We build assembly and test stations, and our own fitters service them at the customer's site. We need a covered ball screw linear module as the standard short axis for these stations.

1. Stroke 310 mm, thrust 245 N, speed 450 mm/s.
2. Level, it carries 85 kg, with the centre of mass up to 100 mm above the load face and 50 mm to either side. Upright, it carries 20 kg.
3. It returns to a position within 0.02 mm either way.
4. Without the motor it stays within 620 mm long, 125 mm wide, 90 mm high and 9 kg.
5. Our beds have two rows of four M6 tapped holes, rows 46 mm apart, pitch 100 mm. At the motor end the bed stops 250 mm from the middle of the pattern.
6. Load plates bolt down with four M6 screws, 46 mm apart along the axis and 100 mm across. They are flat and pass over the whole stroke.
7. We fit our own 400 W servo: 60 mm square flange, 50 mm pilot, four M5 on a 70 mm circle, shaft 30 mm long, 1.27 N m, 3,000 rpm. The coupling is 38 mm long and up to 40 mm across. Both its clamp screws must be reachable with the motor in place.
8. Three sensors, held by M3 square nuts, must be adjustable along the stroke, with a place for their flag.
9. Dust and dropped screws come from above. They must not reach the running parts. There is no coolant.
10. A slide that overruns must meet something soft.
11. Greasing is from outside, with covers on. Screw and guide last 10,000 km.
12. We order 400 a year, in small lots.
13. The maker should be an established machine-element firm with machining, grinding, heat treatment, sheet metal and finishing, and regular suppliers of castings, mouldings, extrusions and catalogue parts.

**Design reasoning**

**What the numbers ask for**

Level, 85 kg weighs 834 N. With its centre 50 mm off the middle, it tips the carriage sideways. Accelerating at 245 N with the mass 100 mm above the load face also pitches it. Upright, 20 kg and about 1.4 kg of carriage take 210 N of the thrust and leave 35 N, or 1.6 m/s², for acceleration.

**Decisions**

1. **Lead 10 mm.** At 450 mm/s the screw turns at 2,700 rpm, within the motor's 3,000. A 5 mm lead would need 5,400. Thrust takes 245 × 0.010 / (2π × 0.9) = 0.43 N m. With 0.15 N m allowed for drag that is 0.58, against 1.27 available. A 20 mm lead would double the thrust torque and the travel per degree of motor error.

2. **One steel U-rail is frame and guideway.** The alternative is a base with two bought size 15 guides beside the nut. Two 34 mm carriages, a 28 mm nut and four 2 mm gaps make 104 mm. The load bolts, 100 mm apart, then have no way past the cover. The U-rail is 86 wide, 28 high and 440 long, with 12 mm walls and a 10 mm floor. It is 100Cr6, so the raceways can be hardened in the rail itself.

3. **One row of 6 mm balls on each side, in pointed arches.** Each ball touches four flanks at 45°, so two rows carry load in every direction across the rail. About 12 balls are loaded on each side of the 74 mm block. With the load off to one side, the near row bears 834 × 80 / 60 = 1,112 N, or 93 N a ball on average. We estimate that a ball bears 3.3 kN at rest along a 45° contact, or 2.3 kN of upright load. The pitching moment is 245 N × 135 mm = 33 N m, against an estimated 670. It adds about 105 N to the end balls, and 245 N × 50 mm = 12 N m of yaw adds a little more. The price of four-point contact is more sliding in the balls, and a preload that depends on picking them by size.

4. **The nut sits inside the block.** Tracks cut in the block's own bore would need thread grinding, which we lack. We buy a 15 × 10 rolled screw with a preloaded nut, and the nut's M24 × 1.5 nose pulls it against a shoulder in a ground 28 mm seat. An M4 set screw stops it turning. The block's top is 47 above the base. That leaves 1.5 mm over the seat, under a shallow relief in the middle, so the load bears on the four corner pads.

5. **Thrust is held at the motor end only.** Two 7001 angular contact bearings, back to back, take it both ways. A cap clamps their outer rings, and a locknut with spacers clamps the inner ones. A 608 floats in the far plate, so the screw can grow. With a 12.4 mm root and 457 mm from the far bearing to the middle of the pair, the first whirling speed is about 7,300 rpm even if both ends are taken as simply supported.

6. **Dowels set the alignment.** Two 4 mm dowels locate each end housing in holes ground true to the raceways. A housing can come off and go back without being centred by hand.

7. **A fixed cover, with a saddle that reaches round it.** Bellows that fold to a sixth need 320 / 5 = 64 mm at each end. The buffers' room gives only 10 of that, so the module would pass 620 mm. The saddle instead dips under the cover's edges and rises outside them as two wings, 110 mm over all. Its top is at 66 and the cover's crown at 64.5, so a flat load plate passes over. The thinnest part of the saddle's leg is 5.5 × 72 mm. With all 834 N at rest on one wing, 14.75 mm away, it sees 12,300 / 363 = 34 MPa, against a yield of about 240 for 6061-T6. The inner corners on both sides of it are drawn sharp: they need a radius, and their fatigue is to be worked out before release.

8. **The bracket is open round the coupling, and sheet closes it.** Its top window is 64 mm wide and 53 long. The motor's flange is sunk 4 mm into a separate plate. This brings the motor-side clamp screw under the window, 4 mm from its end. Another motor needs only another plate. Left open, the bracket would let dropped screws fall onto the coupling, and fingers could reach it from above, from the sides and through the 16 mm gaps beneath them. So a 2 mm lid covers the window, and a bent 1 mm guard closes each side and, with its foot, the gap beneath. The lid's screws are countersunk, and its top is at 64, 2 mm below a passing load plate.

9. **Grease comes in through the end plate.** With the carriage at the far end, an 8 mm hole lines up with the nipple. Grooves in the end cap split the grease between both ball rows and the nut.

**How each piece is made, at 400 a year**

- Rail: drawn channel, milled and drilled soft. The raceways are induction hardened, then ground together with base and dowel holes. A slot at each arch's root gives the wheel run-out.
- Block: 16MnCr5, milled and carburised at the raceways. Pads, flanks, raceways and nut seat are ground.
- Bracket, end plate, motor plate and saddle: milled 6061-T6, anodised. Lots are small and the bores must be true, so no casting tool is needed.
- Bearing cap and spacers: turned C45. The spacers are ground parallel.
- Cover and sensor rail: extruded 6063-T6, since each is one section along its length.
- End caps and turn guides: moulded PA6-GF30. Their curved ball paths would be slow to machine.
- Wipers: die-cut NBR. Backings, side shields, coupling lid and coupling guards: laser-cut DC01, the shields and guards with one bend. Retainers: bent stainless wire. Buffers: moulded NBR.
- Bought: screw with nut, bearings, balls, locknut, circlip, dowels, nipple and screws.

The module carries no cables. Motor and sensor leads belong to the station.

**Assembly**

1. Pass the screw through the block and screw the nut home. Fit its set screw and the cross hole's plug.
2. Fit turn guides and end caps, then retainers, wipers, backings, cap screws, nipple and plug.
3. Snap in 60 balls past the retainers. Fit the side shields.
4. Slide the carriage into the rail and put the first spacer on the screw.
5. Put dowels, buffers, bearings and cap into the bracket, and push it on. Add spacer and locknut, then the four end screws.
6. Put dowels and buffers into the end plate and push it on. Fit far bearing and circlip, and screw the plate on.
7. Fit sensor rail, motor plate, coupling guards, lid, saddle and cover.

For service, the coupling is reached through the bracket's top window once the lid is off; for the locknut, the coupling guards come off too. A worn screw is changed with its nut, which is a bench job: cover, saddle, lid, coupling guards, motor with its plate, locknut, motor bracket and circlip come off, the carriage slides out, and its motor-side end cap, guide balls and the side shield over the nut's set screw must come off too. The cover must also come off to reach the bed screws. Upright, the motor's brake no longer holds the slide once coupling or locknut is loosened, so the slide must first rest on its lower buffers, or on a prop that bears the 210 N of load and carriage. This warning goes into the service manual.

**Check against the brief**

The model does not yet include three changes that are needed. It still has the 8 mm buffers that strike the end caps, not the stronger ones that strike the saddle. The sensor track's fixing still cuts the slot's lips, and the inner corners at the saddle's legs are still sharp.

| Need | Verdict |
|---|---|
| Stroke 310 mm | Met: 319.8 between buffers |
| Thrust 245 N, 450 mm/s | Met: 0.58 of 1.27 N m, at 2,700 rpm |
| 85 kg level | Met at rest by the estimate above; running preload to be tested |
| 20 kg upright | Met on thrust. The screw can be driven backward, so the motor needs a power-off brake |
| ±0.02 mm | To be tested |
| 620 × 125 × 90 mm | Met: 551 × 110 × 80. The motor plate hangs 9 below the base, 306 from the middle, clear of the bed |
| 9 kg | Met by estimate: 7.6, of which the rail is 4.3 |
| Bed, load and motor faces | Bed and motor: met. Motor screws have 8 mm of thread. Load plates: open. The motor plate stands 5 above the load face, so a load plate may reach at most 146 mm from its centre toward the motor, less what the buffers give. The buyer must say whether that is enough; if not, the motor plate's top must come down below the load face |
| Coupling access | Met with the lid off, if the clamp screws sit 5 mm from the coupling's ends; the motor-side one is then 4 mm inside the window |
| Sensors | Missed right over the track's three fixing holes, one of them in the middle of the rail, where the slot's lips are cut away: the track needs a fixing that leaves them whole. Met elsewhere: slot 436 long, two M3 holes for the flag |
| Dirt from above | Met over guide, ball screw and coupling, though an 18 mm slot stays open on each side of the rail. The coupling's lid takes 2 of the 66 − 62 = 4 mm between bracket and load plates |
| Soft overrun | To be tested at creep speed; missed at full speed. 85 kg at 0.45 m/s brings 8.6 J, too much for two 8 mm buffers, so the limit sensors must stop it first. They may be what failed, so before release each end needs buffers or shock absorbers that strike the saddle, not the moulded end caps, and take that energy, that of the turning screw, coupling and rotor, and the motor's push. Their size is to be worked out, and may cost some of the 620 − 551 = 69 mm of length still free |
| Outside greasing | Met, with a nozzle under 8 mm, once the nipple's dust cap is pulled off through the side slot |
| 10,000 km | Screw's preload to be confirmed by its maker, at most 455 N: 10,000 km is 1,000 million turns, which allows 7,000 / 10 = 700 N, and thrust takes 245. Guide to be tested |

design.py (build123d, millimetres) builds the pieces and their assembly, and ends with product, the parts list, where each made piece names the folder of its shop programs. Its other words: bodies: what moves as one, the first standing still; joins: how the copies of a body hold; joints: a tree, each at 0 in the pose drawn; flexible: thin and springy; stops: copies that meet at the end of a range; couples: gears, screws, belts and cables; order: each copy with the way it comes from, and how far; show: about six seconds of the product at work; stands: false if it is held, hung or bolted down; mounted: what a wall, door or bench holds; carries: the load of its use; yearly: how many are made in a year; spec: the ratings, loads, sizes and flows of such a product; tools: tool points with their payload; unit: two parts of one bought reducer or screw. Part 1 of 2:

FILE: design.py
"""Ball screw linear module, 86 mm U-rail, 440 long, lead 10, with cover and winged saddle.

The rail runs along x with the motor end at +x. Heights are counted from the rail's base.
Pieces that lie across the rail are sketched in (y, z): the plates on planes square to x, the end caps and wipers flat on the XY plane.
"""

import math

from build123d import *


# ---- Screw axis and ball screw
AXIS_Z = 31
SCREW_D = 15
LEAD = 10
STARTS = 2
PITCH_R = 7.75  # circle of the balls' centres
ARCH_R = 1.63  # each flank of the pointed-arch groove
ARCH_OFFSET = 0.078  # of a flank's centre from the ball's, along and across the axis
ARCH_FLANK = 50  # slope at which the arch runs out into a straight flank
# Ball tracks must be rolled or thread-ground, which no machine here does. So the screw is bought with its ends machined and its nut on it,
# loaded and preloaded, and that nut is screwed into the block in place of tracks cut in the block's own bore
NUT_D, NUT_L, NUT_PLAY, NUT_BORE = 28, 34, 0.02, 15.4  # body 28 g6 in a ground H6 seat
NOSE_D, NOSE_L, NOSE_RELIEF_D, NOSE_RELIEF_L = 24, 12, 21.7, 2.5  # M24 x 1.5
OIL_AT, OIL_HOLE_D, OIL_GROOVE_W, OIL_GROOVE_DEPTH = 4, 2.5, 3, 0.8  # from the nut's shoulder; the groove feeds the hole however the nut is clocked
SPANNER_PCD, SPANNER_HOLE_D, SPANNER_HOLE_DEPTH = 22, 3, 4  # for a tubular pin spanner
THREAD_FROM, THREAD_TO = -220, 216
SHOULDER_D, SHOULDER_L = 11, 2  # bears on the far bearing's inner ring only
FAR_BEARING = (8, 22, 7)  # 608, sealed: bore, outside, width
FAR_RING_D = 12.5
CIRCLIP_GROOVE_D, CIRCLIP_GROOVE_W, CIRCLIP_T = 7.6, 0.9, 0.8  # DIN 471 8 x 0.8
FAR_END = -232
FIXED_BEARING = (12, 28, 8)  # 7001 angular contact pair, back to back
FIXED_RING_D, RING_GAP = 17.1, 0.1
SPACER_D, SPACER_L, SPACER_BORE = 16.5, 7, 12.03
LOCK_PITCH = 1  # M12 x 1
LOCKNUT_D, LOCKNUT_L, LOCKNUT_FLATS = 25, 8, 19  # square locknut of a 12 mm screw support unit
LOCKNUT_COLLAR_D, LOCKNUT_COLLAR_L, LOCK_SCREW_AT = 18, 2.5, 5.5
LOCK_THREAD_L, LOCK_SCREW_L = 10, 4
DRIVE_D, DRIVE_L, DRIVE_END = 10, 18, 272  # 10 h7 for the coupling's clamp hub
LEAD_IN = 0.5  # chamfer at bores and shaft ends

# ---- Rail and guide
RAIL_L, RAIL_W, RAIL_H = 440, 86, 28
RAIL_INSIDE, RAIL_FLOOR = 62, 10
RAIL_CHAMFER, RAIL_INNER_CHAMFER, RAIL_FILLET = 3, 1, 2
BASE_PITCH, BASE_ROWS, BASE_COUNT = 100, 46, 4  # for M6 socket screws, ISO 4762
GUIDE_BALL_D, GUIDE_BALLS = 6, 30  # in each of two circuits, picked by size to set the preload
RACE_Y, RACE_Z = 30, 20  # centres of the loaded balls
RACE_R = 0.52 * GUIDE_BALL_D  # each flank
RACE_LEAD_IN_D = 6.8  # eases the balls into the block's raceways, and the loaded block into the rail's
RELIEF_W, RELIEF_DEPTH = 1.5, 4.5  # run-out for the wheel at the arch's root, and room for the retainer, from the balls' centres
END_SCREWS = [(y, z) for y in (-37, 37) for z in (6, 23)]  # M4 into both ends of the rail
END_SCREW_L = 16
END_DOWELS = [(-24, 5), (24, 5)]
DOWEL_D, DOWEL_L, DOWEL_OUT = 4, 12, 5  # ISO 8734
DOWEL_PRESS_D, DOWEL_PRESS_DEPTH = 3.97, 8  # pressed into the end plate and the bracket
DOWEL_SLIP_D, DOWEL_SLIP_DEPTH = 4.02, 6.5  # slip fit in the rail, ground true to the raceways: it puts each bearing on the nut's axis

# ---- Block: the guide's carriage, with the ball nut inside
BLOCK_L, BLOCK_W = 74, 58
BLOCK_BOTTOM, BLOCK_TOP, BLOCK_CHAMFER = 12, 47, 2
PAD_HOLES = 46  # four M6 on a square
MIDDLE_W, MIDDLE_DEPTH = 20, 0.5
SIDE_POCKET_W, SIDE_POCKET_FROM, SIDE_POCKET_DEPTH, SIDE_POCKET_R = 16, 9, 2, 3.5
TURN_R, TURN_BORE = 6, 6.4  # half turn of the guide balls, and their return hole
NUT_SHOULDER_X, NOSE_TAP, SCREW_WAY_D = -14, 14.5, 16.5  # the nut's seat is open toward the motor
NUT_LOCK_X, NUT_LOCK_L = 12, 12  # M4 set screw that keeps the nut from turning
CAP_SCREWS = [(-22.5, 33), (22.5, 33), (-8, 15.5), (8, 15.5)]  # M3
CAP_SCREW_L = 20
CAP_PINS = [(-24, 41), (24, 41)]  # line an end cap's turns up with the block's ball ways
CAP_PIN_D, CAP_PIN_L, CAP_PIN_HOLE_D, CAP_PIN_HOLE_DEPTH = 2.85, 2.5, 3, 3
SHIELD_SCREW_X, SHIELD_SCREW_Z, SHIELD_SCREW_L = 34, 36.5, 4  # M2

# ---- The block's end pieces
DRAFT = 0.6
CAP_T, CAP_TOP, CAP_BORE, CAP_FLOOR = 11, 46, 16.6, 2.5
CAP_MARKS = [(-17, 1.5), (0, 8), (17, 1.5)]  # shallow grooves in its top: place, width
CAP_MARK_DEPTH, CAP_CORE_R = 0.5, 1.2
CAP_SPOT_Y, CAP_SPOT_D = 22, 4  # round spot in its top, as deep as the grooves
CAP_CORES = [(23.8, 40.5, 6.4, 7), (23.6, 27.3, 6.8, 4.2), (14.8, 29.6, 7.6, 8.8), (8.8, 41.5, 4.4, 4.4), (15.8, 43.2, 6, 2.6), (9.7, 21.2, 6.6, 4), (13.4, 15.3, 3.6, 3), (0, 17.3, 8, 6.6), (0, 42.5, 9, 2.6)]  # y, z, wide, high
SCOOP_FROM, SCOOP_GAP = 4, 0.3  # lifts the balls out of the rail's groove
GUIDE_R, GUIDE_H, GUIDE_PLAY = 4, 9, 0.15  # half-round turn guide
NIPPLE_AT = (-15, 38)  # M4
NIPPLE_FLATS, NIPPLE_HEX, NIPPLE_H, NIPPLE_THREAD, NIPPLE_CAP_D, NIPPLE_CAP_L = 5, 1.5, 5.5, 10, 5.5, 5
PLUG_L = 8  # M4 set screws that close the other cap's grease port and the block's cross hole
GREASE_W, GREASE_BRANCH_W, GREASE_DEPTH = 1.4, 1, 1
GREASE_FEED = [NIPPLE_AT, (-12, 41.2), (0, 41.2)]  # (y, z); the nut's branch mirrors it
GREASE_LEG = [GREASE_FEED[-1], (0, 43.7), (19, 43.7), (19, 30), (17, 27), (17, RACE_Z)]
WIRE_D, WIRE_BEND_R, WIRE_OUT, WIRE_HOOK_Y = 0.8, 1.2, 3.65, 25.5  # ball retainer
WIRE_NOTCH = 1
WIPER_T, WIPER_TOP = 1, 45
WIPER_FITTED, CAP_BOSS_D = 0.9, 6  # the screws clamp the backing onto bosses of the cap, which set the rubber's squeeze
RAIL_BITE = 0.1  # by which the wiper's lips are pressed back
WIPER_BORE, WIPER_HOOK_HOLE = SCREW_D + 0.3, 3  # runs just clear of the screw, whose grooves the nut's own wipers clean
BACKING_T, BACKING_W, BACKING_R, BACKING_BORE, BACKING_HOOK_HOLE = 1.2, 57, 2, 17, 1.2
SHIELD_L, SHIELD_T, SHIELD_BEND_R = 96, 0.8, 0.8
SHIELD_TOP, SHIELD_BOTTOM, SHIELD_FOOT = 39, 28.4, 5.5

# ---- End plate, motor bracket, motor plate
WALL_T, WALL_BOTTOM, WALL_TOP = 13, 1, 59
END_PLATE_W = 84
NOTCH_D, NOTCH_DEPTH = 8.4, 6
SIDE_NOTCH_W, SIDE_NOTCH_R = 10.4, 1.6  # the bracket's notches are milled from the side
GUN_HOLE_D = 8  # the grease gun's way to the nipple
BUFFER_AT = [(-15.5, 16), (15.5, 16)]
BUFFER_D, BUFFER_L, BUFFER_STEM_D, BUFFER_STEM_L = 8, 10, 5.6, 5  # stem
BUFFER_BARB_D, BUFFER_BARB_L = 6, 2
BUFFER_HOLE_D, BUFFER_HOLE_DEPTH = 5, 7.5
BRACKET_L, BRACKET_W, BRACKET_TOP, BRACKET_STEP = 86, 82, 62, 13.5
BEARING_WALL_T = 22
BEARING_LIP, BEARING_LIP_D = 3, 22  # the outer rings' shoulder
TOP_WINDOW_TO, TOP_WINDOW_W, TOP_WINDOW_R = 75, 64, 2.5
TOP_WINDOW_END_R = 4.5  # these corners run down the end wall
SIDE_WINDOW_TO, SIDE_WINDOW_TOP, SIDE_WINDOW_R = 72, 49, 3.5
FLOOR_BAR_W, FLOOR_BAR_TOP = 50, 14
COUPLING_ROOM_D = 46  # hollow in the floor bar, for the bearing cap and couplings to 40 across
BACK_FACE_D, BACK_FACE_W = 70, 32  # round recess in the end wall's inner face
KEY_HOLE_D = 5  # the hex key's way to the bracket's screws
PILOT_D, MOTOR_PCD = 50, 70  # 60 mm servo flange: pilot 50 H7, four M5 on a 70 circle
MOTOR_PLATE_H, MOTOR_PLATE_T, MOTOR_PLATE_CHAMFER = 80, 12, 1.5  # its sides are flush with the bracket's
MOTOR_SEAT_W, MOTOR_SEAT_R, MOTOR_SEAT_DEPTH = 61, 4.5, 4  # sinks the motor's flange, so that both clamp screws of the coupling lie under the top window
SPIGOT_D, SPIGOT_L, SPIGOT_PLAY = 55, 2, 0.04
PLATE_SCREWS = [(y, AXIS_Z + z) for y in (-35.5, 35.5) for z in (-17, 17)]  # M4
PLATE_SCREW_L, PLATE_SCREW_SINK = 16, 4.5
BEARING_CAP_D, BEARING_CAP_FLATS, BEARING_CAP_T, BEARING_CAP_BORE = 45, 35, 4, 22.5
BEARING_CAP_NOSE, BEARING_CAP_PLAY, BEARING_CAP_PCD, BEARING_CAP_SCREW_L = 3.5, 0.06, 37, 12  # M4
LID_X, LID_L, LID_R = 49.5, 71, 2  # sheet over the top window, as thick as the cover and held by the same size of screw
GUARD_X, GUARD_L, GUARD_T, GUARD_BEND_R = 42.5, 58, 1, 1  # bent sheet that closes an open side
GUARD_TOP, GUARD_FOOT = 61, 16.5  # the foot closes the gap beside the floor bar
GUARD_SCREW_X, GUARD_SCREW_Z, GUARD_SCREW_L = 20, 55.5, 6  # M3

# ---- Cover, saddle, sensor rail
COVER_W, COVER_T, COVER_SKIRT_T, COVER_SKIRT_Z = 88, 2, 1.5, 46
CROWN_W, CROWN_FOOT_W, CROWN_RISE, COVER_EDGE_R = 40, 56, 3.5, 0.5
CROWN_LINES, CROWN_LINE_W, CROWN_LINE_DEPTH = (14.5, 6), 1.2, 0.25  # fine grooves along the crown, on both sides
COVER_SCREW_Y, COVER_SCREW_L = 36.5, 10  # M4, countersunk
SADDLE_L, SADDLE_W, SADDLE_TOP, SADDLE_BOTTOM = 72, 110, 66, 30.5
WING_T, WING_HOLES_Y = 10, 50  # four M6 on 46 x 100 for the load
DECK_TOP, DECK_W, TROUGH_Z = 57, 76, 44.5
SADDLE_INSIDE, REGISTER_DEPTH, REGISTER_PLAY = 65, 2.5, 0.06
SADDLE_SCREW_L = 12  # M6
FLAG_HOLES = [(-WING_HOLES_Y, z) for z in (35, 43)]  # M3 for the user's sensor flag, in the end of the wing over the sensor rail
SENSOR_RAIL_L, SENSOR_RAIL_H, SENSOR_RAIL_T, SENSOR_RAIL_Z, SENSOR_EDGE_R = 436, 10, 5.5, 17, 0.4
SENSOR_BACK, SENSOR_LIP, SENSOR_ROOM, SENSOR_SLOT = 1.8, 1.2, 6.2, 3.4  # takes M3 square nuts, DIN 562
SENSOR_SCREWS, SENSOR_SCREW_L, SENSOR_LIP_HOLE = (-195, 0, 195), 6, 6  # M2.5, countersunk

# ---- Fasteners, by thread size
THREAD_PITCH = {2: 0.4, 2.5: 0.45, 3: 0.5, 4: 0.7, 5: 0.8, 6: 1, 24: 1.5}
TAP_DRILL = {2: 1.6, 2.5: 2.05, 3: 2.5, 4: 3.3, 5: 4.2, 6: 5, 24: 22.5}
CLEARANCE = {2: 2.4, 2.5: 2.9, 3: 3.4, 4: 4.5, 6: 6.6}
COUNTERBORE = {4: 8, 6: 11}
M6_SINK = 6.5
SOCKET_HEAD = {3: (5.5, 2.5), 4: (7, 3), 6: (10, 5)}  # ISO 4762: head, key
SUNK_HEAD = {2.5: (5.6, 1.5), 4: (8.96, 2.5)}  # ISO 10642: head, key
DRILL_POINT = 140
# Depth of the full thread in each blind tapped hole
END_TAP, COVER_TAP, PAD_TAP, POCKET_TAP, CAP_TAP, SHIELD_TAP, SENSOR_TAP, PLATE_TAP, BEARING_CAP_TAP = 11, 9.5, 12, 6, 7.8, 3.9, 5, 9.6, 9.5
FLAG_TAP, PLUG_TAP, GUARD_TAP = 7, 9.5, 6

POSE = 35  # the carriage's place along the rail
LIFT = MOTOR_PLATE_H / 2 - AXIS_Z  # the motor plate reaches below the rail's base
RAIL_END = RAIL_L / 2
SCREW_L = DRIVE_END - FAR_END
COVER_L = RAIL_L + 2 * WALL_T
CAP_FACE = BLOCK_L / 2 + CAP_T
CARRIAGE_END = CAP_FACE + WIPER_FITTED + BACKING_T
HALF_STROKE = RAIL_END - BUFFER_L - CARRIAGE_END
TURN_Y = RACE_Y - TURN_R
RETURN_Y = RACE_Y - 2 * TURN_R
RACE_OFFSET = (RACE_R - GUIDE_BALL_D / 2) * math.cos(math.radians(45))  # of a flank's centre from the ball's, in y and in z
NUT_SEAT_L = BLOCK_L / 2 - NUT_SHOULDER_X
OIL_X, OIL_Y, OIL_Z = NUT_SHOULDER_X + OIL_AT, -NIPPLE_AT[0], NIPPLE_AT[1]  # where the block's two grease holes meet
OIL_WAY_L = BLOCK_L / 2 + OIL_X + OIL_HOLE_D / 2
OIL_CROSS_L = BLOCK_W / 2 - OIL_Y + 3 * OIL_HOLE_D
FAR_BEARING_X = THREAD_FROM - SHOULDER_L - FAR_BEARING[2]
FIXED_BEARING_X = RAIL_END + BEARING_LIP
LOCKNUT_X = FIXED_BEARING_X + 2 * FIXED_BEARING[2] + SPACER_L
BASE_HOLES = [(BASE_PITCH * (k - (BASE_COUNT - 1) / 2), s * BASE_ROWS / 2) for s in (-1, 1) for k in range(BASE_COUNT)]
PAD_SCREWS = [(a * PAD_HOLES / 2, b * PAD_HOLES / 2) for a, b in ((-1, -1), (1, -1), (1, 1), (-1, 1))]
WING_HOLES = [(x, math.copysign(WING_HOLES_Y, y)) for x, y in PAD_SCREWS]
COVER_SCREWS = [(math.copysign(RAIL_END + WALL_T / 2, x), math.copysign(COVER_SCREW_Y, y)) for x, y in PAD_SCREWS]
LEAN = math.tan(math.radians(DRAFT))
LOW = (Align.CENTER, Align.CENTER, Align.MIN)
HIGH = (Align.CENTER, Align.CENTER, Align.MAX)
HALF_TURNS = [Location(), Location((0, 0, 0), (0, 0, 180))]


# ---- Helpers
def across(x, facing=1):
    """The plane square to the rail at x, with (y, z) as its coordinates; facing -x, its y is mirrored."""
    return Plane(origin=(x, 0, 0), x_dir=(0, facing, 0), z_dir=(facing, 0, 0))


def polar(r, angle):
    return (r * math.cos(math.radians(angle)), r * math.sin(math.radians(angle)))


def diagonals(pcd, z=0):
    """Four places on a bolt circle, at 45 degrees."""
    return [(a, z + b) for a, b in (polar(pcd / 2, 45 + 90 * k) for k in range(4))]


def both_sides(half):
    """A whole outline from its right half."""
    return half + [(-a, b) for a, b in reversed(half)]


def tap_drill_depth(size, depth):
    return depth + 2 * THREAD_PITCH[size]


def point_length(d):
    return d / 2 / math.tan(math.radians(DRILL_POINT / 2))


def blind_hole(d, depth, drill=None, drill_depth=None, mouth=0):
    """A hole down from z = 0, of diameter d to depth; beyond it the drill's own hole and its point."""
    drill, drill_depth = drill or d, drill_depth or depth
    top = [(d / 2 + mouth, 0), (d / 2, -mouth)] if mouth else [(d / 2, 0)]
    step = [(drill / 2, -depth), (drill / 2, -drill_depth)] if drill < d else []
    with BuildPart() as hole:
        with BuildSketch(Plane.XZ):
            Polygon((0, 0), *top, (d / 2, -depth), *step, (0, -drill_depth - point_length(drill)), align=None)
        revolve(axis=Axis.Z)
    return hole.part


def tapped_hole(size, depth):
    return blind_hole(size, depth, TAP_DRILL[size], tap_drill_depth(size, depth))


def round_edges(part, d):
    """The circular edges of one diameter."""
    return part.edges().filter_by(GeomType.CIRCLE).filter_by(lambda e: abs(2 * e.radius - d) < 1e-4)


def arch_point(slope):
    """(Depth, half width) of the groove's flank from the ball's centre, where it has this slope."""
    depth, width = polar(ARCH_R, slope)
    return (depth - ARCH_OFFSET, width - ARCH_OFFSET)


def groove_turn():
    """One turn of the screw's ball groove about z, from +x."""
    root, middle, edge = (arch_point(a) for a in (math.degrees(math.asin(ARCH_OFFSET / ARCH_R)), ARCH_FLANK / 2, ARCH_FLANK))
    mouth = (0, edge[1] + edge[0] / math.tan(math.radians(ARCH_FLANK)))
    with BuildPart() as turn:
        with BuildSketch(Plane.XZ):
            with BuildLine():
                for side in (-1, 1):
                    a, b, c, d = ((PITCH_R - depth, side * width) for depth, width in (root, middle, edge, mouth))
                    ThreePointArc(a, b, c)
                    Line(c, d)
                Line((PITCH_R, -mouth[1]), (PITCH_R, mouth[1]))
            make_face()
        sweep(path=Edge.make_helix(LEAD, LEAD, PITCH_R), is_frenet=True)
    return turn.part


def groove_places(first, last):
    """Places of the single turns that make up all starts from z = first to last."""
    heights = [first + LEAD * n for n in range(math.ceil((last - first) / LEAD))]
    return [Location((0, 0, z), (0, 0, 360 * (z / LEAD + k / STARTS) % 360)) for k in range(STARTS) for z in heights]


def raceways(way):
    """(y, z) section of both pointed-arch grooves with their reliefs; their roots point outward (1, rail) or inward (-1, block)."""
    with BuildSketch() as grooves:
        with Locations((RACE_Y - way * RACE_OFFSET, RACE_Z - RACE_OFFSET)):
            Circle(RACE_R)
        with Locations((RACE_Y - way * RACE_OFFSET, RACE_Z + RACE_OFFSET)):
            Circle(RACE_R, mode=Mode.INTERSECT)
        with Locations((RACE_Y + way * RELIEF_DEPTH / 2, RACE_Z)):
            Rectangle(RELIEF_DEPTH, RELIEF_W)
        mirror(about=Plane.YZ)
    return grooves.sketch


# ---- Frame
def make_rail():
    end_tap, sensor_tap = tapped_hole(4, END_TAP), tapped_hole(2.5, SENSOR_TAP)
    dowel_hole, grooves = blind_hole(DOWEL_SLIP_D, DOWEL_SLIP_DEPTH, mouth=0.3), raceways(1)
    with BuildPart() as rail:
        with BuildSketch(Plane.YZ) as section:
            Rectangle(RAIL_W, RAIL_H, align=(Align.CENTER, Align.MIN))
            chamfer(section.vertices().group_by(Axis.Y)[-1], RAIL_CHAMFER)
            with Locations((0, RAIL_FLOOR)):
                RectangleRounded(RAIL_INSIDE, 2 * RAIL_H, RAIL_FILLET, align=(Align.CENTER, Align.MIN), mode=Mode.SUBTRACT)
            chamfer(section.vertices().group_by(Axis.Y)[-1].sort_by(Axis.X)[1:3], RAIL_INNER_CHAMFER)
            add(grooves, mode=Mode.SUBTRACT)
        extrude(amount=RAIL_END, both=True)
        with Locations(Plane.XY.offset(RAIL_FLOOR)), Locations(BASE_HOLES):
            Cylinder(COUNTERBORE[6] / 2, 2 * M6_SINK, mode=Mode.SUBTRACT)
            Cylinder(CLEARANCE[6] / 2, 2 * RAIL_FLOOR, mode=Mode.SUBTRACT)
        with Locations(across(RAIL_END), across(-RAIL_END, -1)):
            with Locations(END_SCREWS):
                add(end_tap, mode=Mode.SUBTRACT)
            with Locations(END_DOWELS):
                add(dowel_hole, mode=Mode.SUBTRACT)
            with Locations((-RACE_Y, RACE_Z), (RACE_Y, RACE_Z)):
                Cone(0, RACE_LEAD_IN_D / 2, RACE_LEAD_IN_D / 2, align=HIGH, mode=Mode.SUBTRACT)
        with Locations(Plane.XZ.offset(RAIL_W / 2)), Locations([(x, SENSOR_RAIL_Z) for x in SENSOR_SCREWS]):
            add(sensor_tap, mode=Mode.SUBTRACT)
    return rail.part


def make_end_plate():
    """Its face on the rail is x = 0."""
    cover_tap = tapped_hole(4, COVER_TAP)
    dowel_hole, buffer_hole = blind_hole(DOWEL_PRESS_D, DOWEL_PRESS_DEPTH, mouth=0.3), blind_hole(BUFFER_HOLE_D, BUFFER_HOLE_DEPTH, mouth=0.3)
    with BuildPart() as plate:
        with BuildSketch(across(0)):
            with Locations((0, WALL_BOTTOM)):
                Rectangle(END_PLATE_W, WALL_TOP - WALL_BOTTOM, align=(Align.CENTER, Align.MIN))
            with Locations((0, AXIS_Z)):
                Circle(FAR_BEARING[1] / 2, mode=Mode.SUBTRACT)  # H7, through: the outer ring floats
            with Locations(NIPPLE_AT):
                Circle(GUN_HOLE_D / 2, mode=Mode.SUBTRACT)
            with Locations(END_SCREWS):
                Circle(CLEARANCE[4] / 2, mode=Mode.SUBTRACT)
        extrude(amount=-WALL_T)
        chamfer(round_edges(plate, FAR_BEARING[1]), LEAD_IN)
        # Notches for the heads of the four screws into the rail; the lower two are open to the corner
        with BuildSketch(across(-WALL_T)):
            for y, z in END_SCREWS:
                with Locations((y + math.copysign(NOTCH_D / 2, y), z)):
                    SlotCenterToCenter(NOTCH_D, NOTCH_D)
                if z < RAIL_FLOOR:
                    with Locations((y + math.copysign(NOTCH_D / 2, y), z)):
                        Rectangle(2 * NOTCH_D, NOTCH_D, align=(Align.CENTER, Align.MAX))
        extrude(amount=NOTCH_DEPTH, mode=Mode.SUBTRACT)
        with Locations(across(0)):
            with Locations(END_DOWELS):
                add(dowel_hole, mode=Mode.SUBTRACT)
            with Locations(BUFFER_AT):
                add(buffer_hole, mode=Mode.SUBTRACT)
        with Locations([(-WALL_T / 2, s * COVER_SCREW_Y, WALL_TOP) for s in (-1, 1)]):
            add(cover_tap, mode=Mode.SUBTRACT)
            Cone(2, 3, 1, align=HIGH, mode=Mode.SUBTRACT)  # room for the screw's cone
    return plate.part


def make_motor_bracket():
    """Its face on the rail is x = 0."""
    cover_tap, plate_tap, cap_tap, guard_tap = tapped_hole(4, COVER_TAP), tapped_hole(4, PLATE_TAP), tapped_hole(4, BEARING_CAP_TAP), tapped_hole(3, GUARD_TAP)
    dowel_hole, buffer_hole = blind_hole(DOWEL_PRESS_D, DOWEL_PRESS_DEPTH, mouth=0.3), blind_hole(BUFFER_HOLE_D, BUFFER_HOLE_DEPTH, mouth=0.3)
    seat, pilot, recess = FIXED_BEARING[1] / 2, PILOT_D / 2, SPIGOT_D / 2
    with BuildPart() as bracket:
        with BuildSketch(Plane.XZ):
            Polygon((0, WALL_BOTTOM), (BRACKET_L, WALL_BOTTOM), (BRACKET_L, BRACKET_TOP), (BRACKET_STEP, BRACKET_TOP), (BRACKET_STEP, WALL_TOP), (0, WALL_TOP), align=None)
        extrude(amount=BRACKET_W / 2, both=True)
        # Open sides, under the two top bars
        with BuildSketch(Plane.XZ.offset(FLOOR_BAR_W / 2), Plane.XZ.offset(-FLOOR_BAR_W / 2 - BRACKET_W)):
            with Locations((WALL_T, SIDE_WINDOW_TOP)):
                RectangleRounded(SIDE_WINDOW_TO - WALL_T, BRACKET_TOP, SIDE_WINDOW_R, align=(Align.MIN, Align.MAX))
        extrude(amount=BRACKET_W, mode=Mode.SUBTRACT)
        # Room for the coupling, from the top window down to the floor bar
        with BuildSketch(Plane.XY.offset(FLOOR_BAR_TOP)) as window:
            with Locations((BEARING_WALL_T, 0)):
                Rectangle(TOP_WINDOW_TO - BEARING_WALL_T, TOP_WINDOW_W, align=(Align.MIN, Align.CENTER))
            fillet(window.vertices().group_by(Axis.X)[0], TOP_WINDOW_R)
            fillet(window.vertices().filter_by_position(Axis.X, TOP_WINDOW_TO, BRACKET_L), TOP_WINDOW_END_R)
        extrude(amount=BRACKET_TOP, mode=Mode.SUBTRACT)
        with Locations(across(BEARING_WALL_T)), Locations((0, AXIS_Z)):
            Cylinder(COUPLING_ROOM_D / 2, TOP_WINDOW_TO - BEARING_WALL_T, align=LOW, mode=Mode.SUBTRACT)
        with BuildSketch(across(SIDE_WINDOW_TO)):
            with Locations((0, AXIS_Z)):
                SlotArc(Edge.make_circle((BACK_FACE_D - BACK_FACE_W) / 2, start_angle=0, end_angle=180), BACK_FACE_W)
        extrude(amount=TOP_WINDOW_TO - SIDE_WINDOW_TO, mode=Mode.SUBTRACT)
        # Bearing seat 28 H7, and the pilot with the recess for the motor plate, in line
        with BuildSketch(Plane.XY.offset(AXIS_Z)):
            Polygon((0, 0), (BEARING_WALL_T, 0), (BEARING_WALL_T, seat + LEAD_IN), (BEARING_WALL_T - LEAD_IN, seat), (BEARING_LIP, seat), (BEARING_LIP, BEARING_LIP_D / 2), (0, BEARING_LIP_D / 2), align=None)
            Polygon((TOP_WINDOW_TO - 1, 0), (BRACKET_L, 0), (BRACKET_L, recess + LEAD_IN), (BRACKET_L - LEAD_IN, recess), (BRACKET_L - SPIGOT_L - LEAD_IN, recess), (BRACKET_L - SPIGOT_L - LEAD_IN, pilot), (TOP_WINDOW_TO - 1, pilot), align=None)
        revolve(axis=Axis((0, 0, AXIS_Z), (1, 0, 0)), mode=Mode.SUBTRACT)
        # Notches for the heads of the four screws into the rail; the lower two are open to the corner
        for y, z in END_SCREWS:
            with BuildSketch(Plane.XZ.offset(math.copysign(abs(y) - NOTCH_D / 2, y))):
                with Locations((WALL_T - NOTCH_DEPTH, z + SIDE_NOTCH_W / 2)):
                    RectangleRounded(2 * NOTCH_DEPTH, SIDE_NOTCH_W * (2 if z < RAIL_FLOOR else 1), SIDE_NOTCH_R, align=(Align.MIN, Align.MAX))
            extrude(amount=math.copysign(2 * NOTCH_D, y), mode=Mode.SUBTRACT)
        with Locations(across(0)), Locations(END_SCREWS):
            Cylinder(CLEARANCE[4] / 2, WALL_T, align=LOW, mode=Mode.SUBTRACT)
        with Locations(across(SIDE_WINDOW_TO)), Locations(END_SCREWS):
            Cylinder(KEY_HOLE_D / 2, BRACKET_L, align=LOW, mode=Mode.SUBTRACT)
        with Locations(across(0, -1)):
            with Locations(END_DOWELS):
                add(dowel_hole, mode=Mode.SUBTRACT)
            with Locations(BUFFER_AT):
                add(buffer_hole, mode=Mode.SUBTRACT)
        with Locations(across(BEARING_WALL_T)), Locations(diagonals(BEARING_CAP_PCD, AXIS_Z)):
            add(cap_tap, mode=Mode.SUBTRACT)
        with Locations(across(BRACKET_L)), Locations(PLATE_SCREWS):
            add(plate_tap, mode=Mode.SUBTRACT)
        with Locations((GUARD_X, 0, 0)), Locations(HALF_TURNS), Locations(Plane.XZ.offset(BRACKET_W / 2)):
            with Locations((-GUARD_SCREW_X, GUARD_SCREW_Z), (GUARD_SCREW_X, GUARD_SCREW_Z)):
                add(guard_tap, mode=Mode.SUBTRACT)
        # For the cover's screws, and the lid's
        with Locations([(x, s * COVER_SCREW_Y, z) for x, z in ((WALL_T / 2, WALL_TOP), (LID_X, BRACKET_TOP)) for s in (-1, 1)]):
            add(cover_tap, mode=Mode.SUBTRACT)
            Cone(2, 3, 1, align=HIGH, mode=Mode.SUBTRACT)  # room for the screw's cone
    return bracket.part


def make_motor_plate():
    """Its face on the bracket is x = 0."""
    with BuildPart() as plate:
        with BuildSketch(across(0)) as outline:
            with Locations((0, AXIS_Z)):
                Rectangle(BRACKET_W, MOTOR_PLATE_H)
            chamfer(outline.vertices(), MOTOR_PLATE_CHAMFER)
        extrude(amount=MOTOR_PLATE_T)
        chamfer(plate.faces().filter_by(Axis.X).edges(), LEAD_IN)
        with BuildSketch(across(MOTOR_PLATE_T)):
            with Locations((0, AXIS_Z)):
                RectangleRounded(MOTOR_SEAT_W, MOTOR_SEAT_W, MOTOR_SEAT_R)
        extrude(amount=-MOTOR_SEAT_DEPTH, mode=Mode.SUBTRACT)
        with Locations(across(-SPIGOT_L)), Locations((0, AXIS_Z)):
            Cylinder((SPIGOT_D - SPIGOT_PLAY) / 2, SPIGOT_L, align=LOW)
            Cylinder(PILOT_D / 2, SPIGOT_L + MOTOR_PLATE_T, align=LOW, mode=Mode.SUBTRACT)
        chamfer([round_edges(plate, PILOT_D).sort_by(Axis.X)[-1], round_edges(plate, SPIGOT_D - SPIGOT_PLAY).sort_by(Axis.X)[0]], LEAD_IN)
        with Locations(across(MOTOR_PLATE_T)):
            with Locations(diagonals(MOTOR_PCD, AXIS_Z)):
                Hole(5 / 2, MOTOR_PLATE_T)
            with Locations(PLATE_SCREWS):
                CounterBoreHole(CLEARANCE[4] / 2, COUNTERBORE[4] / 2, PLATE_SCREW_SINK, MOTOR_PLATE_T)
    return plate.part


def make_bearing_cap():
    """Its nose, on z = 0, clamps the outer rings; the flange stays 0.5 off the bracket, which outlasts the tolerance of the bearings' width."""
    nose, bore, top = (FIXED_BEARING[1] - BEARING_CAP_PLAY) / 2, BEARING_CAP_BORE / 2, BEARING_CAP_NOSE + BEARING_CAP_T
    with BuildPart() as cap:
        with BuildSketch(Plane.XZ):
            Polygon((bore, 0), (nose - LEAD_IN, 0), (nose, LEAD_IN), (nose, BEARING_CAP_NOSE), (BEARING_CAP_D / 2, BEARING_CAP_NOSE), (BEARING_CAP_D / 2, top), (bore, top), align=None)
        revolve(axis=Axis.Z)
        Box(BEARING_CAP_FLATS, BEARING_CAP_FLATS, top, align=LOW, mode=Mode.INTERSECT)
        with Locations(diagonals(BEARING_CAP_PCD)):
            Hole(CLEARANCE[4] / 2)
    return cap.part


def make_coupling_lid():
    """Its underside, z = 0, lies on the bracket; it also covers the guards' upper edges."""
    with BuildPart() as lid:
        with BuildSketch():
            RectangleRounded(LID_L, BRACKET_W + 2 * GUARD_T, LID_R)
        extrude(amount=COVER_T)
        with Locations([(0, s * COVER_SCREW_Y, COVER_T) for s in (-1, 1)]):
            CounterSinkHole(CLEARANCE[4] / 2, SUNK_HEAD[4][0] / 2, COVER_T, 90)
    return lid.part


def make_coupling_guard():
    """Its back, y = 0, lies on the bracket's flank; its foot reaches in to the floor bar."""
    tip = GUARD_T - GUARD_FOOT
    with BuildPart() as guard:
        with BuildSketch(Plane.YZ) as section:
            Polygon((tip, WALL_BOTTOM), (GUARD_T, WALL_BOTTOM), (GUARD_T, GUARD_TOP), (0, GUARD_TOP), (0, WALL_BOTTOM + GUARD_T), (tip, WALL_BOTTOM + GUARD_T), align=None)
            fillet(section.vertices().group_by(Axis.X)[1].sort_by(Axis.Y)[0], GUARD_BEND_R)
            fillet(section.vertices().group_by(Axis.X)[-1].sort_by(Axis.Y)[0], GUARD_BEND_R + GUARD_T)
        extrude(amount=GUARD_L / 2, both=True)
        with Locations(Plane.XZ), Locations((-GUARD_SCREW_X, GUARD_SCREW_Z), (GUARD_SCREW_X, GUARD_SCREW_Z)):
            Hole(CLEARANCE[3] / 2)
    return guard.part


def make_buffer():
    """Its shoulder is z = 0, the barbed stem below."""
    with BuildPart() as buffer:
        Cylinder(BUFFER_D / 2, BUFFER_L, align=LOW)
        fillet(buffer.edges().sort_by(Axis.Z)[-1], 1)
        Cylinder(BUFFER_STEM_D / 2, BUFFER_STEM_L, align=HIGH)
        chamfer(buffer.edges().sort_by(Axis.Z)[0], LEAD_IN)
        with Locations((0, 0, -BUFFER_BARB_L)):
            Cone(BUFFER_STEM_D / 2 - 0.1, BUFFER_BARB_D / 2, BUFFER_BARB_L, align=HIGH)
    return buffer.part


def cover_section():
    """(y, z) of the cover's profile: lined crown, slopes, shoulders and turned-down edges."""
    top, inside = WALL_TOP + COVER_T, COVER_W / 2 - COVER_SKIRT_T
    shift = COVER_T * math.tan(math.atan2(CROWN_RISE, (CROWN_FOOT_W - CROWN_W) / 2) / 2)  # keeps the slope's wall even
    lines = [(y + s * CROWN_LINE_W / 2, top + CROWN_RISE - (0 if s else CROWN_LINE_DEPTH)) for y in CROWN_LINES for s in (1, 0, -1)]
    return both_sides([
        (CROWN_W / 2 - shift, WALL_TOP + CROWN_RISE), (CROWN_FOOT_W / 2 - shift, WALL_TOP), (inside, WALL_TOP), (inside, COVER_SKIRT_Z),
        (COVER_W / 2, COVER_SKIRT_Z), (COVER_W / 2, top), (CROWN_FOOT_W / 2, top), (CROWN_W / 2, top + CROWN_RISE), *lines])


def make_cover():
    with BuildPart() as cover:
        with BuildSketch(Plane.YZ) as section:
            Polygon(*cover_section(), align=None)
            fillet(section.vertices(), COVER_EDGE_R)
        extrude(amount=COVER_L / 2, both=True)
        with Locations(Plane.XY.offset(WALL_TOP + COVER_T)), Locations(COVER_SCREWS):
            CounterSinkHole(CLEARANCE[4] / 2, SUNK_HEAD[4][0] / 2, COVER_T, 90)
    return cover.part


def sensor_rail_section():
    """(Height from its middle, distance from its back) of the slotted profile."""
    lip = SENSOR_RAIL_T - SENSOR_LIP
    return both_sides([
        (SENSOR_RAIL_H / 2, 0), (SENSOR_RAIL_H / 2, SENSOR_RAIL_T), (SENSOR_SLOT / 2, SENSOR_RAIL_T), (SENSOR_SLOT / 2, lip), (SENSOR_ROOM / 2, lip), (SENSOR_ROOM / 2, SENSOR_BACK)])


def make_sensor_rail():
    """Lies on its back, the slot up."""
    with BuildPart() as rail:
        with BuildSketch(Plane.YZ) as section:
            Polygon(*sensor_rail_section(), align=None)
            fillet(section.vertices(), SENSOR_EDGE_R)
        extrude(amount=SENSOR_RAIL_L / 2, both=True)
        with Locations([(x, 0, SENSOR_BACK) for x in SENSOR_SCREWS]):
            Cylinder(SENSOR_LIP_HOLE / 2, SENSOR_RAIL_T, align=LOW, mode=Mode.SUBTRACT)  # the head passes the lips
            CounterSinkHole(CLEARANCE[2.5] / 2, SUNK_HEAD[2.5][0] / 2, SENSOR_BACK, 90)
    return rail.part


# ---- Screw
def screw_profile(far):
    """(Radius, x) of one end of the screw, from its tip to the grooved part."""
    c = LEAD_IN
    if far:
        r = FAR_BEARING[0] / 2
        return [(r - c, FAR_END), (r, FAR_END + c), (r, THREAD_FROM - SHOULDER_L), (SHOULDER_D / 2, THREAD_FROM - SHOULDER_L), (SHOULDER_D / 2, THREAD_FROM), (SCREW_D / 2, THREAD_FROM)]
    r, step = FIXED_BEARING[0] / 2, DRIVE_END - DRIVE_L
    return [(DRIVE_D / 2 - c, DRIVE_END), (DRIVE_D / 2, DRIVE_END - c), (DRIVE_D / 2, step), (r - c, step), (r, step - c), (r, THREAD_TO), (SCREW_D / 2, THREAD_TO)]


def make_ball_screw():
    """Along z, which is the rail's x."""
    turn = groove_turn()
    with BuildPart() as screw:
        with BuildSketch(Plane.XZ):
            Polygon((0, FAR_END), *screw_profile(True), *reversed(screw_profile(False)), (0, DRIVE_END), align=None)
            with Locations((CIRCLIP_GROOVE_D / 2, FAR_BEARING_X)):
                Rectangle(1, CIRCLIP_GROOVE_W, align=(Align.MIN, Align.MAX), mode=Mode.SUBTRACT)
        revolve(axis=Axis.Z)
        with Locations(groove_places(THREAD_FROM - SHOULDER_L, THREAD_TO + SHOULDER_L)):
            add(turn, mode=Mode.SUBTRACT)
    return screw.part


def make_ball_nut():
    """Its shoulder is z = 0, the threaded nose below."""
    bore, body, nose, relief, c = NUT_BORE / 2, (NUT_D - NUT_PLAY) / 2, NOSE_D / 2, NOSE_RELIEF_D / 2, LEAD_IN
    with BuildPart() as nut:
        with BuildSketch(Plane.XZ):
            Polygon((bore, -NOSE_L), (nose - 2 * c, -NOSE_L), (nose, 2 * c - NOSE_L), (nose, -NOSE_RELIEF_L), (relief, -NOSE_RELIEF_L), (relief, 0),
                    (body - c, 0), (body, c), (body, NUT_L - c), (body - c, NUT_L), (bore, NUT_L), align=None)
            with Locations((body, OIL_AT)):
                Rectangle(2 * OIL_GROOVE_DEPTH, OIL_GROOVE_W, mode=Mode.SUBTRACT)
        revolve(axis=Axis.Z)
        with Locations(across(0)), Locations((0, OIL_AT)):
            Cylinder(OIL_HOLE_D / 2, NUT_D, align=LOW, mode=Mode.SUBTRACT)
        with Locations((0, 0, NUT_L)), PolarLocations(SPANNER_PCD / 2, 2):
            Hole(SPANNER_HOLE_D / 2, SPANNER_HOLE_DEPTH)
    return nut.part


def make_spacer():
    with BuildPart() as spacer:
        Cylinder(SPACER_D / 2, SPACER_L, align=LOW)
        Hole(SPACER_BORE / 2)
        chamfer(spacer.edges().filter_by(GeomType.CIRCLE), 0.3)
    return spacer.part


# ---- Carriage
def block_section(top):
    """(y, z) of the outline that the block and its end caps share."""
    return both_sides([(BLOCK_W / 2 - BLOCK_CHAMFER, BLOCK_BOTTOM), (BLOCK_W / 2, BLOCK_BOTTOM + BLOCK_CHAMFER), (BLOCK_W / 2, top)])


def make_block():
    grooves, oil_way = raceways(-1), blind_hole(OIL_HOLE_D, OIL_WAY_L)
    cross_hole = blind_hole(4, PLUG_TAP, TAP_DRILL[4], OIL_CROSS_L)
    pad_tap, pocket_tap, cap_tap, shield_tap = tapped_hole(6, PAD_TAP), tapped_hole(3, POCKET_TAP), tapped_hole(3, CAP_TAP), tapped_hole(2, SHIELD_TAP)
    pin_hole = blind_hole(CAP_PIN_HOLE_D, CAP_PIN_HOLE_DEPTH, mouth=0.3)
    with BuildPart() as block:
        with BuildSketch(Plane.YZ):
            Polygon(*block_section(BLOCK_TOP), align=None)
            add(grooves, mode=Mode.SUBTRACT)
            with Locations((0, BLOCK_TOP)):
                Rectangle(MIDDLE_W, 2 * MIDDLE_DEPTH, mode=Mode.SUBTRACT)
            with Locations((0, AXIS_Z)):
                Circle(SCREW_WAY_D / 2, mode=Mode.SUBTRACT)
            with Locations((-RETURN_Y, RACE_Z), (RETURN_Y, RACE_Z)):
                Circle(TURN_BORE / 2, mode=Mode.SUBTRACT)
        extrude(amount=BLOCK_L / 2, both=True)
        # The nut's seat, its shoulder, and the thread for its nose
        with Locations(across(NUT_SHOULDER_X)), Locations((0, AXIS_Z)):
            Cylinder(NUT_D / 2, NUT_SEAT_L, align=LOW, mode=Mode.SUBTRACT)
            Cylinder(NOSE_D / 2, NOSE_TAP, align=HIGH, mode=Mode.SUBTRACT)
            Cylinder(TAP_DRILL[NOSE_D] / 2, tap_drill_depth(NOSE_D, NOSE_TAP), align=HIGH, mode=Mode.SUBTRACT)
        chamfer([*round_edges(block, TURN_BORE), round_edges(block, NUT_D).sort_by(Axis.X)[-1]], 0.3)
        with BuildSketch(Plane.XY.offset(BLOCK_TOP)):
            with GridLocations(0, BLOCK_W / 2 + 2 * SIDE_POCKET_FROM, 1, 2):
                RectangleRounded(SIDE_POCKET_W, BLOCK_W / 2, SIDE_POCKET_R)
        extrude(amount=-SIDE_POCKET_DEPTH, mode=Mode.SUBTRACT)
        with Locations(Plane.XY.offset(BLOCK_TOP)), Locations(PAD_SCREWS):
            add(pad_tap, mode=Mode.SUBTRACT)
        with Locations([(0, s * PAD_HOLES / 2, BLOCK_TOP - SIDE_POCKET_DEPTH) for s in (-1, 1)]):
            add(pocket_tap, mode=Mode.SUBTRACT)
        with Locations(across(BLOCK_L / 2), across(-BLOCK_L / 2, -1)):
            with Locations(CAP_SCREWS):
                add(cap_tap, mode=Mode.SUBTRACT)
            with Locations(CAP_PINS):
                add(pin_hole, mode=Mode.SUBTRACT)
            with Locations((-RACE_Y, RACE_Z), (RACE_Y, RACE_Z)):
                Cone(0, RACE_LEAD_IN_D / 2, RACE_LEAD_IN_D / 2, align=HIGH, mode=Mode.SUBTRACT)
        with Locations(HALF_TURNS), Locations(Plane.XZ.offset(BLOCK_W / 2)):
            with Locations((-SHIELD_SCREW_X, SHIELD_SCREW_Z), (SHIELD_SCREW_X, SHIELD_SCREW_Z)):
                add(shield_tap, mode=Mode.SUBTRACT)
        # The grease's way to the nut: in from the far end, then across into the seat
        with Locations(across(-BLOCK_L / 2, -1)), Locations((-OIL_Y, OIL_Z)):
            add(oil_way, mode=Mode.SUBTRACT)
        with Locations(Location((OIL_X, BLOCK_W / 2, OIL_Z), (-90, 0, 0))):
            add(cross_hole, mode=Mode.SUBTRACT)
        with Locations(Plane.XZ), Locations((NUT_LOCK_X, AXIS_Z)):
            Cylinder(4 / 2, BLOCK_W / 2, align=LOW, mode=Mode.SUBTRACT)  # M4
    return block.part


def drafted_core(wide, high, depth):
    with BuildPart() as core:
        with BuildSketch():
            RectangleRounded(wide, high, CAP_CORE_R)
        extrude(amount=depth)
        draft(core.faces() - core.faces().filter_by(Axis.Z), Plane.XY, DRAFT)
    return core.part


def cap_cores():
    """The hollows in the end cap's outer face, which keep its walls even, and the notches for the retainers' ends."""
    with BuildPart() as cores:
        for y, z, wide, high in CAP_CORES:
            with Locations([(side, z) for side in {-y, y}]):
                add(drafted_core(wide, high, CAP_T - CAP_FLOOR))
        with Locations((-NIPPLE_AT[0], NIPPLE_AT[1])):
            Cone(TAP_DRILL[4] / 2, TAP_DRILL[4] / 2 - CAP_T * LEAN, CAP_T - CAP_FLOOR, align=LOW)  # a second grease port, left closed
        with BuildSketch():
            with Locations((WIRE_HOOK_Y - WIRE_NOTCH, RACE_Z)):
                notch = Rectangle(BLOCK_W / 4, WIRE_NOTCH, align=(Align.MIN, Align.CENTER))
            mirror(notch, about=Plane.YZ)
        extrude(amount=WIRE_NOTCH)
    return cores.part


def grease_ways():
    """(y, z) of the grooves in the end cap's inner face: the feed, a leg to each ball turn, and the nut's branch."""
    with BuildSketch() as ways:
        for path, side, wide in ((GREASE_FEED, 1, GREASE_W), (GREASE_LEG, 1, GREASE_W), (GREASE_LEG, -1, GREASE_W), (GREASE_FEED, -1, GREASE_BRANCH_W)):
            corners = [Vector(side * y, z) for y, z in path]
            for a, b in zip(corners, corners[1:]):
                SlotCenterPoint((a + b) / 2, b, wide)
        with Locations((OIL_Y, OIL_Z)):
            Circle(OIL_HOLE_D / 2)
    return ways.sketch


def make_end_cap(spot=True):
    """Sketched in (y, z) on the XY plane, which is its outer face; its top lies on the block. The spot is faced after moulding."""
    r, seat, high = TURN_BORE / 2, GUIDE_R + GUIDE_PLAY, GUIDE_H / 2 + GUIDE_PLAY
    cores, ways = cap_cores(), grease_ways()
    with BuildPart() as cap:
        with BuildSketch():
            Polygon(*block_section(CAP_TOP), align=None)
            for y, wide in CAP_MARKS:
                with Locations((y, CAP_TOP)):
                    Rectangle(wide, 2 * CAP_MARK_DEPTH, mode=Mode.SUBTRACT)
        extrude(amount=CAP_T, taper=DRAFT)
        # Scoops that reach into the rail's grooves
        with BuildSketch():
            with Locations((0, RACE_Z)):
                SlotCenterToCenter(2 * RACE_Y, GUIDE_BALL_D - 2 * SCOOP_GAP)
        extrude(amount=CAP_T - SCOOP_FROM, taper=DRAFT)
        # The two half turns, each with the seat of its turn guide
        for y in (-TURN_Y, TURN_Y):
            with BuildSketch(Plane(origin=(y, RACE_Z, CAP_T))):
                with BuildLine():
                    half = [(TURN_R, r), (seat, r + LEAN * TURN_R), (seat, high), (0, high + LEAN * GUIDE_H)]
                    Polyline(*half, *[(a, -b) for a, b in reversed(half)])
                    ThreePointArc((TURN_R, r), (TURN_R + r, 0), (TURN_R, -r))
                make_face()
            revolve(axis=Axis((y, RACE_Z, CAP_T), (0, 1, 0)), mode=Mode.SUBTRACT)
        with BuildSketch(Plane.XY.offset(CAP_T)):
            add(ways)
        extrude(amount=-GREASE_DEPTH, mode=Mode.SUBTRACT)
        with Locations((0, AXIS_Z)):
            Cone(CAP_BORE / 2, CAP_BORE / 2 + CAP_T * LEAN, CAP_T, align=LOW, mode=Mode.SUBTRACT)
        with Locations(CAP_SCREWS):
            Cylinder(CAP_BOSS_D / 2, WIPER_FITTED, align=HIGH)
            Cylinder(CLEARANCE[3] / 2, WIPER_FITTED, align=HIGH, mode=Mode.SUBTRACT)
            Cone(CLEARANCE[3] / 2, CLEARANCE[3] / 2 + CAP_T * LEAN, CAP_T, align=LOW, mode=Mode.SUBTRACT)
        with Locations(Plane.XY.offset(CAP_T)), Locations(CAP_PINS):
            Cone(CAP_PIN_D / 2, CAP_PIN_D / 2 - CAP_PIN_L * LEAN, CAP_PIN_L, align=LOW)
        with Locations(NIPPLE_AT):
            Cylinder(4 / 2, CAP_T, align=LOW, mode=Mode.SUBTRACT)  # M4
        if spot:
            with Locations(Location((CAP_SPOT_Y, CAP_TOP, CAP_T / 2), (-90, 0, 0))):
                Cylinder(CAP_SPOT_D / 2, CAP_MARK_DEPTH, align=HIGH, mode=Mode.SUBTRACT)
        add(cores, mode=Mode.SUBTRACT)
    return cap.part


def make_turn_guide():
    """Half a spool about y; its flat, z = 0, lies on the block."""
    end = GUIDE_H / 2 + LEAN * GUIDE_H
    with BuildPart() as guide:
        with BuildSketch():
            Polygon((0, -end), (GUIDE_R, -GUIDE_H / 2), (GUIDE_R, GUIDE_H / 2), (0, end), align=None)
            with Locations((TURN_R, 0)):
                Circle(TURN_BORE / 2, mode=Mode.SUBTRACT)
        revolve(axis=Axis((0, 0, 0), (0, -1, 0)), revolution_arc=180)
    return guide.part


def retainer_path():
    """Corners of the retainer wire, in the plane of the balls: along the loaded row, into both caps' notches, and out through the wipers."""
    leg = CAP_FACE - WIRE_NOTCH / 2
    return both_sides([(CARRIAGE_END, WIRE_HOOK_Y), (leg, WIRE_HOOK_Y), (leg, RACE_Y + WIRE_OUT)])


def make_ball_retainer():
    with BuildPart() as wire:
        with BuildLine() as path:
            FilletPolyline(*retainer_path(), radius=WIRE_BEND_R)
        with BuildSketch(Plane(origin=(*retainer_path()[0], 0), z_dir=(-1, 0, 0))):
            Circle(WIRE_D / 2)
        sweep(path=path.wire())
    return wire.part


def wiper_outline():
    """(y, z) of the rubber wiper, which presses on the rail's floor, walls and raceways."""
    wall = RAIL_INSIDE / 2 + RAIL_BITE
    with BuildSketch() as outline:
        Polygon(*both_sides([
            (wall, RAIL_FLOOR - RAIL_BITE), (wall, SHIELD_BOTTOM), (BLOCK_W / 2, SHIELD_BOTTOM + RAIL_FILLET), (BLOCK_W / 2, WIPER_TOP - BACKING_R), (BLOCK_W / 2 - BACKING_R, WIPER_TOP)]), align=None)
        fillet(outline.vertices().group_by(Axis.Y)[0], RAIL_FILLET + RAIL_BITE)
        with Locations((0, RACE_Z)):
            SlotCenterToCenter(2 * RACE_Y, GUIDE_BALL_D + 2 * RAIL_BITE)
            Rectangle(2 * (RACE_Y + RELIEF_DEPTH), RELIEF_W)
    return outline.sketch


def end_holes(bore, screw, hook):
    """(y, z, diameter) of the holes in a wiper or its backing."""
    return [(0, AXIS_Z, bore), (*NIPPLE_AT, CLEARANCE[4]), *[(y, z, screw) for y, z in CAP_SCREWS], *[(s * WIRE_HOOK_Y, RACE_Z, hook) for s in (-1, 1)]]


WIPER_HOLES = end_holes(WIPER_BORE, CAP_BOSS_D + 0.2, WIPER_HOOK_HOLE)
BACKING_HOLES = end_holes(BACKING_BORE, CLEARANCE[3], BACKING_HOOK_HOLE)


def make_wiper():
    outline = wiper_outline()
    with BuildPart() as wiper:
        with BuildSketch():
            add(outline)
            for y, z, d in WIPER_HOLES:
                with Locations((y, z)):
                    Circle(d / 2, mode=Mode.SUBTRACT)
        extrude(amount=WIPER_T)
    return wiper.part


def make_wiper_backing():
    with BuildPart() as backing:
        with BuildSketch():
            with Locations((0, BLOCK_BOTTOM)):
                RectangleRounded(BACKING_W, WIPER_TOP - BLOCK_BOTTOM, BACKING_R, align=(Align.CENTER, Align.MIN))
            for y, z, d in BACKING_HOLES:
                with Locations((y, z)):
                    Circle(d / 2, mode=Mode.SUBTRACT)
        extrude(amount=BACKING_T)
    return backing.part


def make_side_shield():
    """Its back, y = 0, lies on the block's flank; its foot covers the gap to the rail's wall, and runs just clear of it."""
    with BuildPart() as shield:
        with BuildSketch(Plane.YZ) as section:
            Polygon((0, SHIELD_BOTTOM), (SHIELD_FOOT, SHIELD_BOTTOM), (SHIELD_FOOT, SHIELD_BOTTOM + SHIELD_T), (SHIELD_T, SHIELD_BOTTOM + SHIELD_T), (SHIELD_T, SHIELD_TOP), (0, SHIELD_TOP), align=None)
            fillet(section.vertices().group_by(Axis.X)[1].sort_by(Axis.Y)[0], SHIELD_BEND_R)
            fillet(section.vertices().group_by(Axis.X)[0].sort_by(Axis.Y)[0], SHIELD_BEND_R + SHIELD_T)
        extrude(amount=SHIELD_L / 2, both=True)
        with Locations(Plane.XZ), Locations((-SHIELD_SCREW_X, SHIELD_SCREW_Z), (SHIELD_SCREW_X, SHIELD_SCREW_Z)):
            Hole(CLEARANCE[2] / 2)
    return shield.part

def make_saddle():
    """Straddles the block, dips under the cover's edges, and rises on both sides as wings."""
    register, wing, wing_tap = (BLOCK_W + REGISTER_PLAY) / 2, SADDLE_W / 2 - WING_T, tapped_hole(6, PAD_TAP)
    step, flag_tap = BLOCK_TOP - REGISTER_DEPTH, tapped_hole(3, FLAG_TAP)
    with BuildPart() as saddle:
        with BuildSketch(Plane.YZ):
            Polygon(*both_sides([
                (register, BLOCK_TOP), (register, step + LEAD_IN), (register + LEAD_IN, step), (SADDLE_INSIDE / 2, step), (SADDLE_INSIDE / 2, SADDLE_BOTTOM), (SADDLE_W / 2, SADDLE_BOTTOM),
                (SADDLE_W / 2, SADDLE_TOP), (wing, SADDLE_TOP), (wing, TROUGH_Z), (DECK_W / 2, TROUGH_Z), (DECK_W / 2, DECK_TOP)]), align=None)
        extrude(amount=SADDLE_L / 2, both=True)
        chamfer(saddle.faces().filter_by(Axis.Z).group_by(Axis.Z)[-1].edges(), LEAD_IN)
        with Locations(Plane.XY.offset(DECK_TOP)), Locations(PAD_SCREWS):
            CounterBoreHole(CLEARANCE[6] / 2, COUNTERBORE[6] / 2, M6_SINK)
        with Locations(Plane.XY.offset(SADDLE_TOP)), Locations(WING_HOLES):
            add(wing_tap, mode=Mode.SUBTRACT)
        with Locations(across(SADDLE_L / 2)), Locations(FLAG_HOLES):
            add(flag_tap, mode=Mode.SUBTRACT)
    return saddle.part


# ---- Bought parts
def make_ball(d):
    with BuildPart() as ball:
        Sphere(d / 2)
    return ball.part


def make_bearing_ring(bore, outside, width):
    with BuildPart() as ring:
        Cylinder(outside / 2, width, align=LOW)
        Hole(bore / 2)
        chamfer(round_edges(ring, outside if outside > 20 else bore), 0.3)
    return ring.part


def make_socket_screw(size, length):
    """ISO 4762."""
    head, key = SOCKET_HEAD[size]
    with BuildPart() as screw:
        Cylinder(head / 2, size, align=LOW)
        Cylinder(size / 2, length, align=HIGH)
        chamfer(screw.edges().sort_by(Axis.Z)[-1], 0.1 * size)
        chamfer(screw.edges().sort_by(Axis.Z)[0], 0.12 * size)
        with BuildSketch(Plane.XY.offset(size)):
            RegularPolygon(key / 2, 6, major_radius=False)
        extrude(amount=-0.55 * size, mode=Mode.SUBTRACT)
    return screw.part


def make_sunk_screw(size, length):
    """ISO 10642."""
    head, key = SUNK_HEAD[size]
    with BuildPart() as screw:
        with BuildSketch(Plane.XZ):
            Polygon((0, 0), (0, -length), (0.4 * size, -length), (size / 2, 0.1 * size - length), (size / 2, (size - head) / 2), (head / 2, 0), align=None)
        revolve(axis=Axis.Z)
        with BuildSketch():
            RegularPolygon(key / 2, 6, major_radius=False)
        extrude(amount=-0.44 * size, mode=Mode.SUBTRACT)
    return screw.part


def make_shield_screw():
    """ISO 7045 M2."""
    with BuildPart() as screw:
        Cylinder(2, 1.6, align=LOW)
        fillet(screw.edges().sort_by(Axis.Z)[-1], 0.85)
        Cylinder(1, SHIELD_SCREW_L, align=HIGH)
        chamfer(screw.edges().sort_by(Axis.Z)[0], 0.24)
        with BuildSketch(Plane.XY.offset(1.6)):
            Rectangle(2, 0.5)
            Rectangle(0.5, 2)
        extrude(amount=-0.9, mode=Mode.SUBTRACT)
    return screw.part


def make_set_screw(size, length, key):
    """ISO 4026; its top is z = 0."""
    with BuildPart() as screw:
        Cylinder(size / 2, length, align=HIGH)
        chamfer(screw.edges().filter_by(GeomType.CIRCLE), 0.1 * size)
        with BuildSketch():
            RegularPolygon(key / 2, 6, major_radius=False)
        extrude(amount=-0.4 * size, mode=Mode.SUBTRACT)
    return screw.part


def make_dowel():
    with BuildPart() as pin:
        Cylinder(DOWEL_D / 2, DOWEL_L, align=LOW)
        chamfer(pin.edges().filter_by(GeomType.CIRCLE), 0.3)
    return pin.part


def make_circlip():
    """DIN 471 8 x 0.8, as it sits in its groove."""
    inner = CIRCLIP_GROOVE_D / 2
    with BuildPart() as ring:
        with BuildSketch() as flat:
            with Locations((0, 0.3)):
                Circle(inner + 1.2)
            with GridLocations(4.2, 0, 2, 1), Locations((0, -0.6 * inner)):
                Rectangle(2.4, inner + 3.2, align=(Align.CENTER, Align.MAX))
            Circle(inner + 3.2, mode=Mode.INTERSECT)
            Circle(inner, mode=Mode.SUBTRACT)
            Rectangle(1.8, 3 * inner, align=(Align.CENTER, Align.MAX), mode=Mode.SUBTRACT)
            fillet(flat.vertices(), 0.2)
            with Locations((-2.1, -5.4), (2.1, -5.4)):
                Circle(0.6, mode=Mode.SUBTRACT)  # for the pliers
        extrude(amount=CIRCLIP_T)
    return ring.part


def make_locknut():
    """M12 x 1 square bearing locknut; its collar is on z = 0, and the corner toward -x has an M3 hole for the locking screw."""
    with BuildPart() as nut:
        with BuildSketch(Plane.XY.offset(LOCKNUT_COLLAR_L)):
            Rectangle(LOCKNUT_FLATS, LOCKNUT_FLATS, rotation=45)
            Circle(LOCKNUT_D / 2, mode=Mode.INTERSECT)
        extrude(amount=LOCKNUT_L - LOCKNUT_COLLAR_L)
        Cylinder(LOCKNUT_COLLAR_D / 2, LOCKNUT_COLLAR_L, align=LOW)
        Hole(FIXED_BEARING[0] / 2)
        with Locations(Location((0, 0, LOCK_SCREW_AT), (0, -90, 0))):
            Cylinder(3 / 2, LOCKNUT_D, align=LOW, mode=Mode.SUBTRACT)
    return nut.part
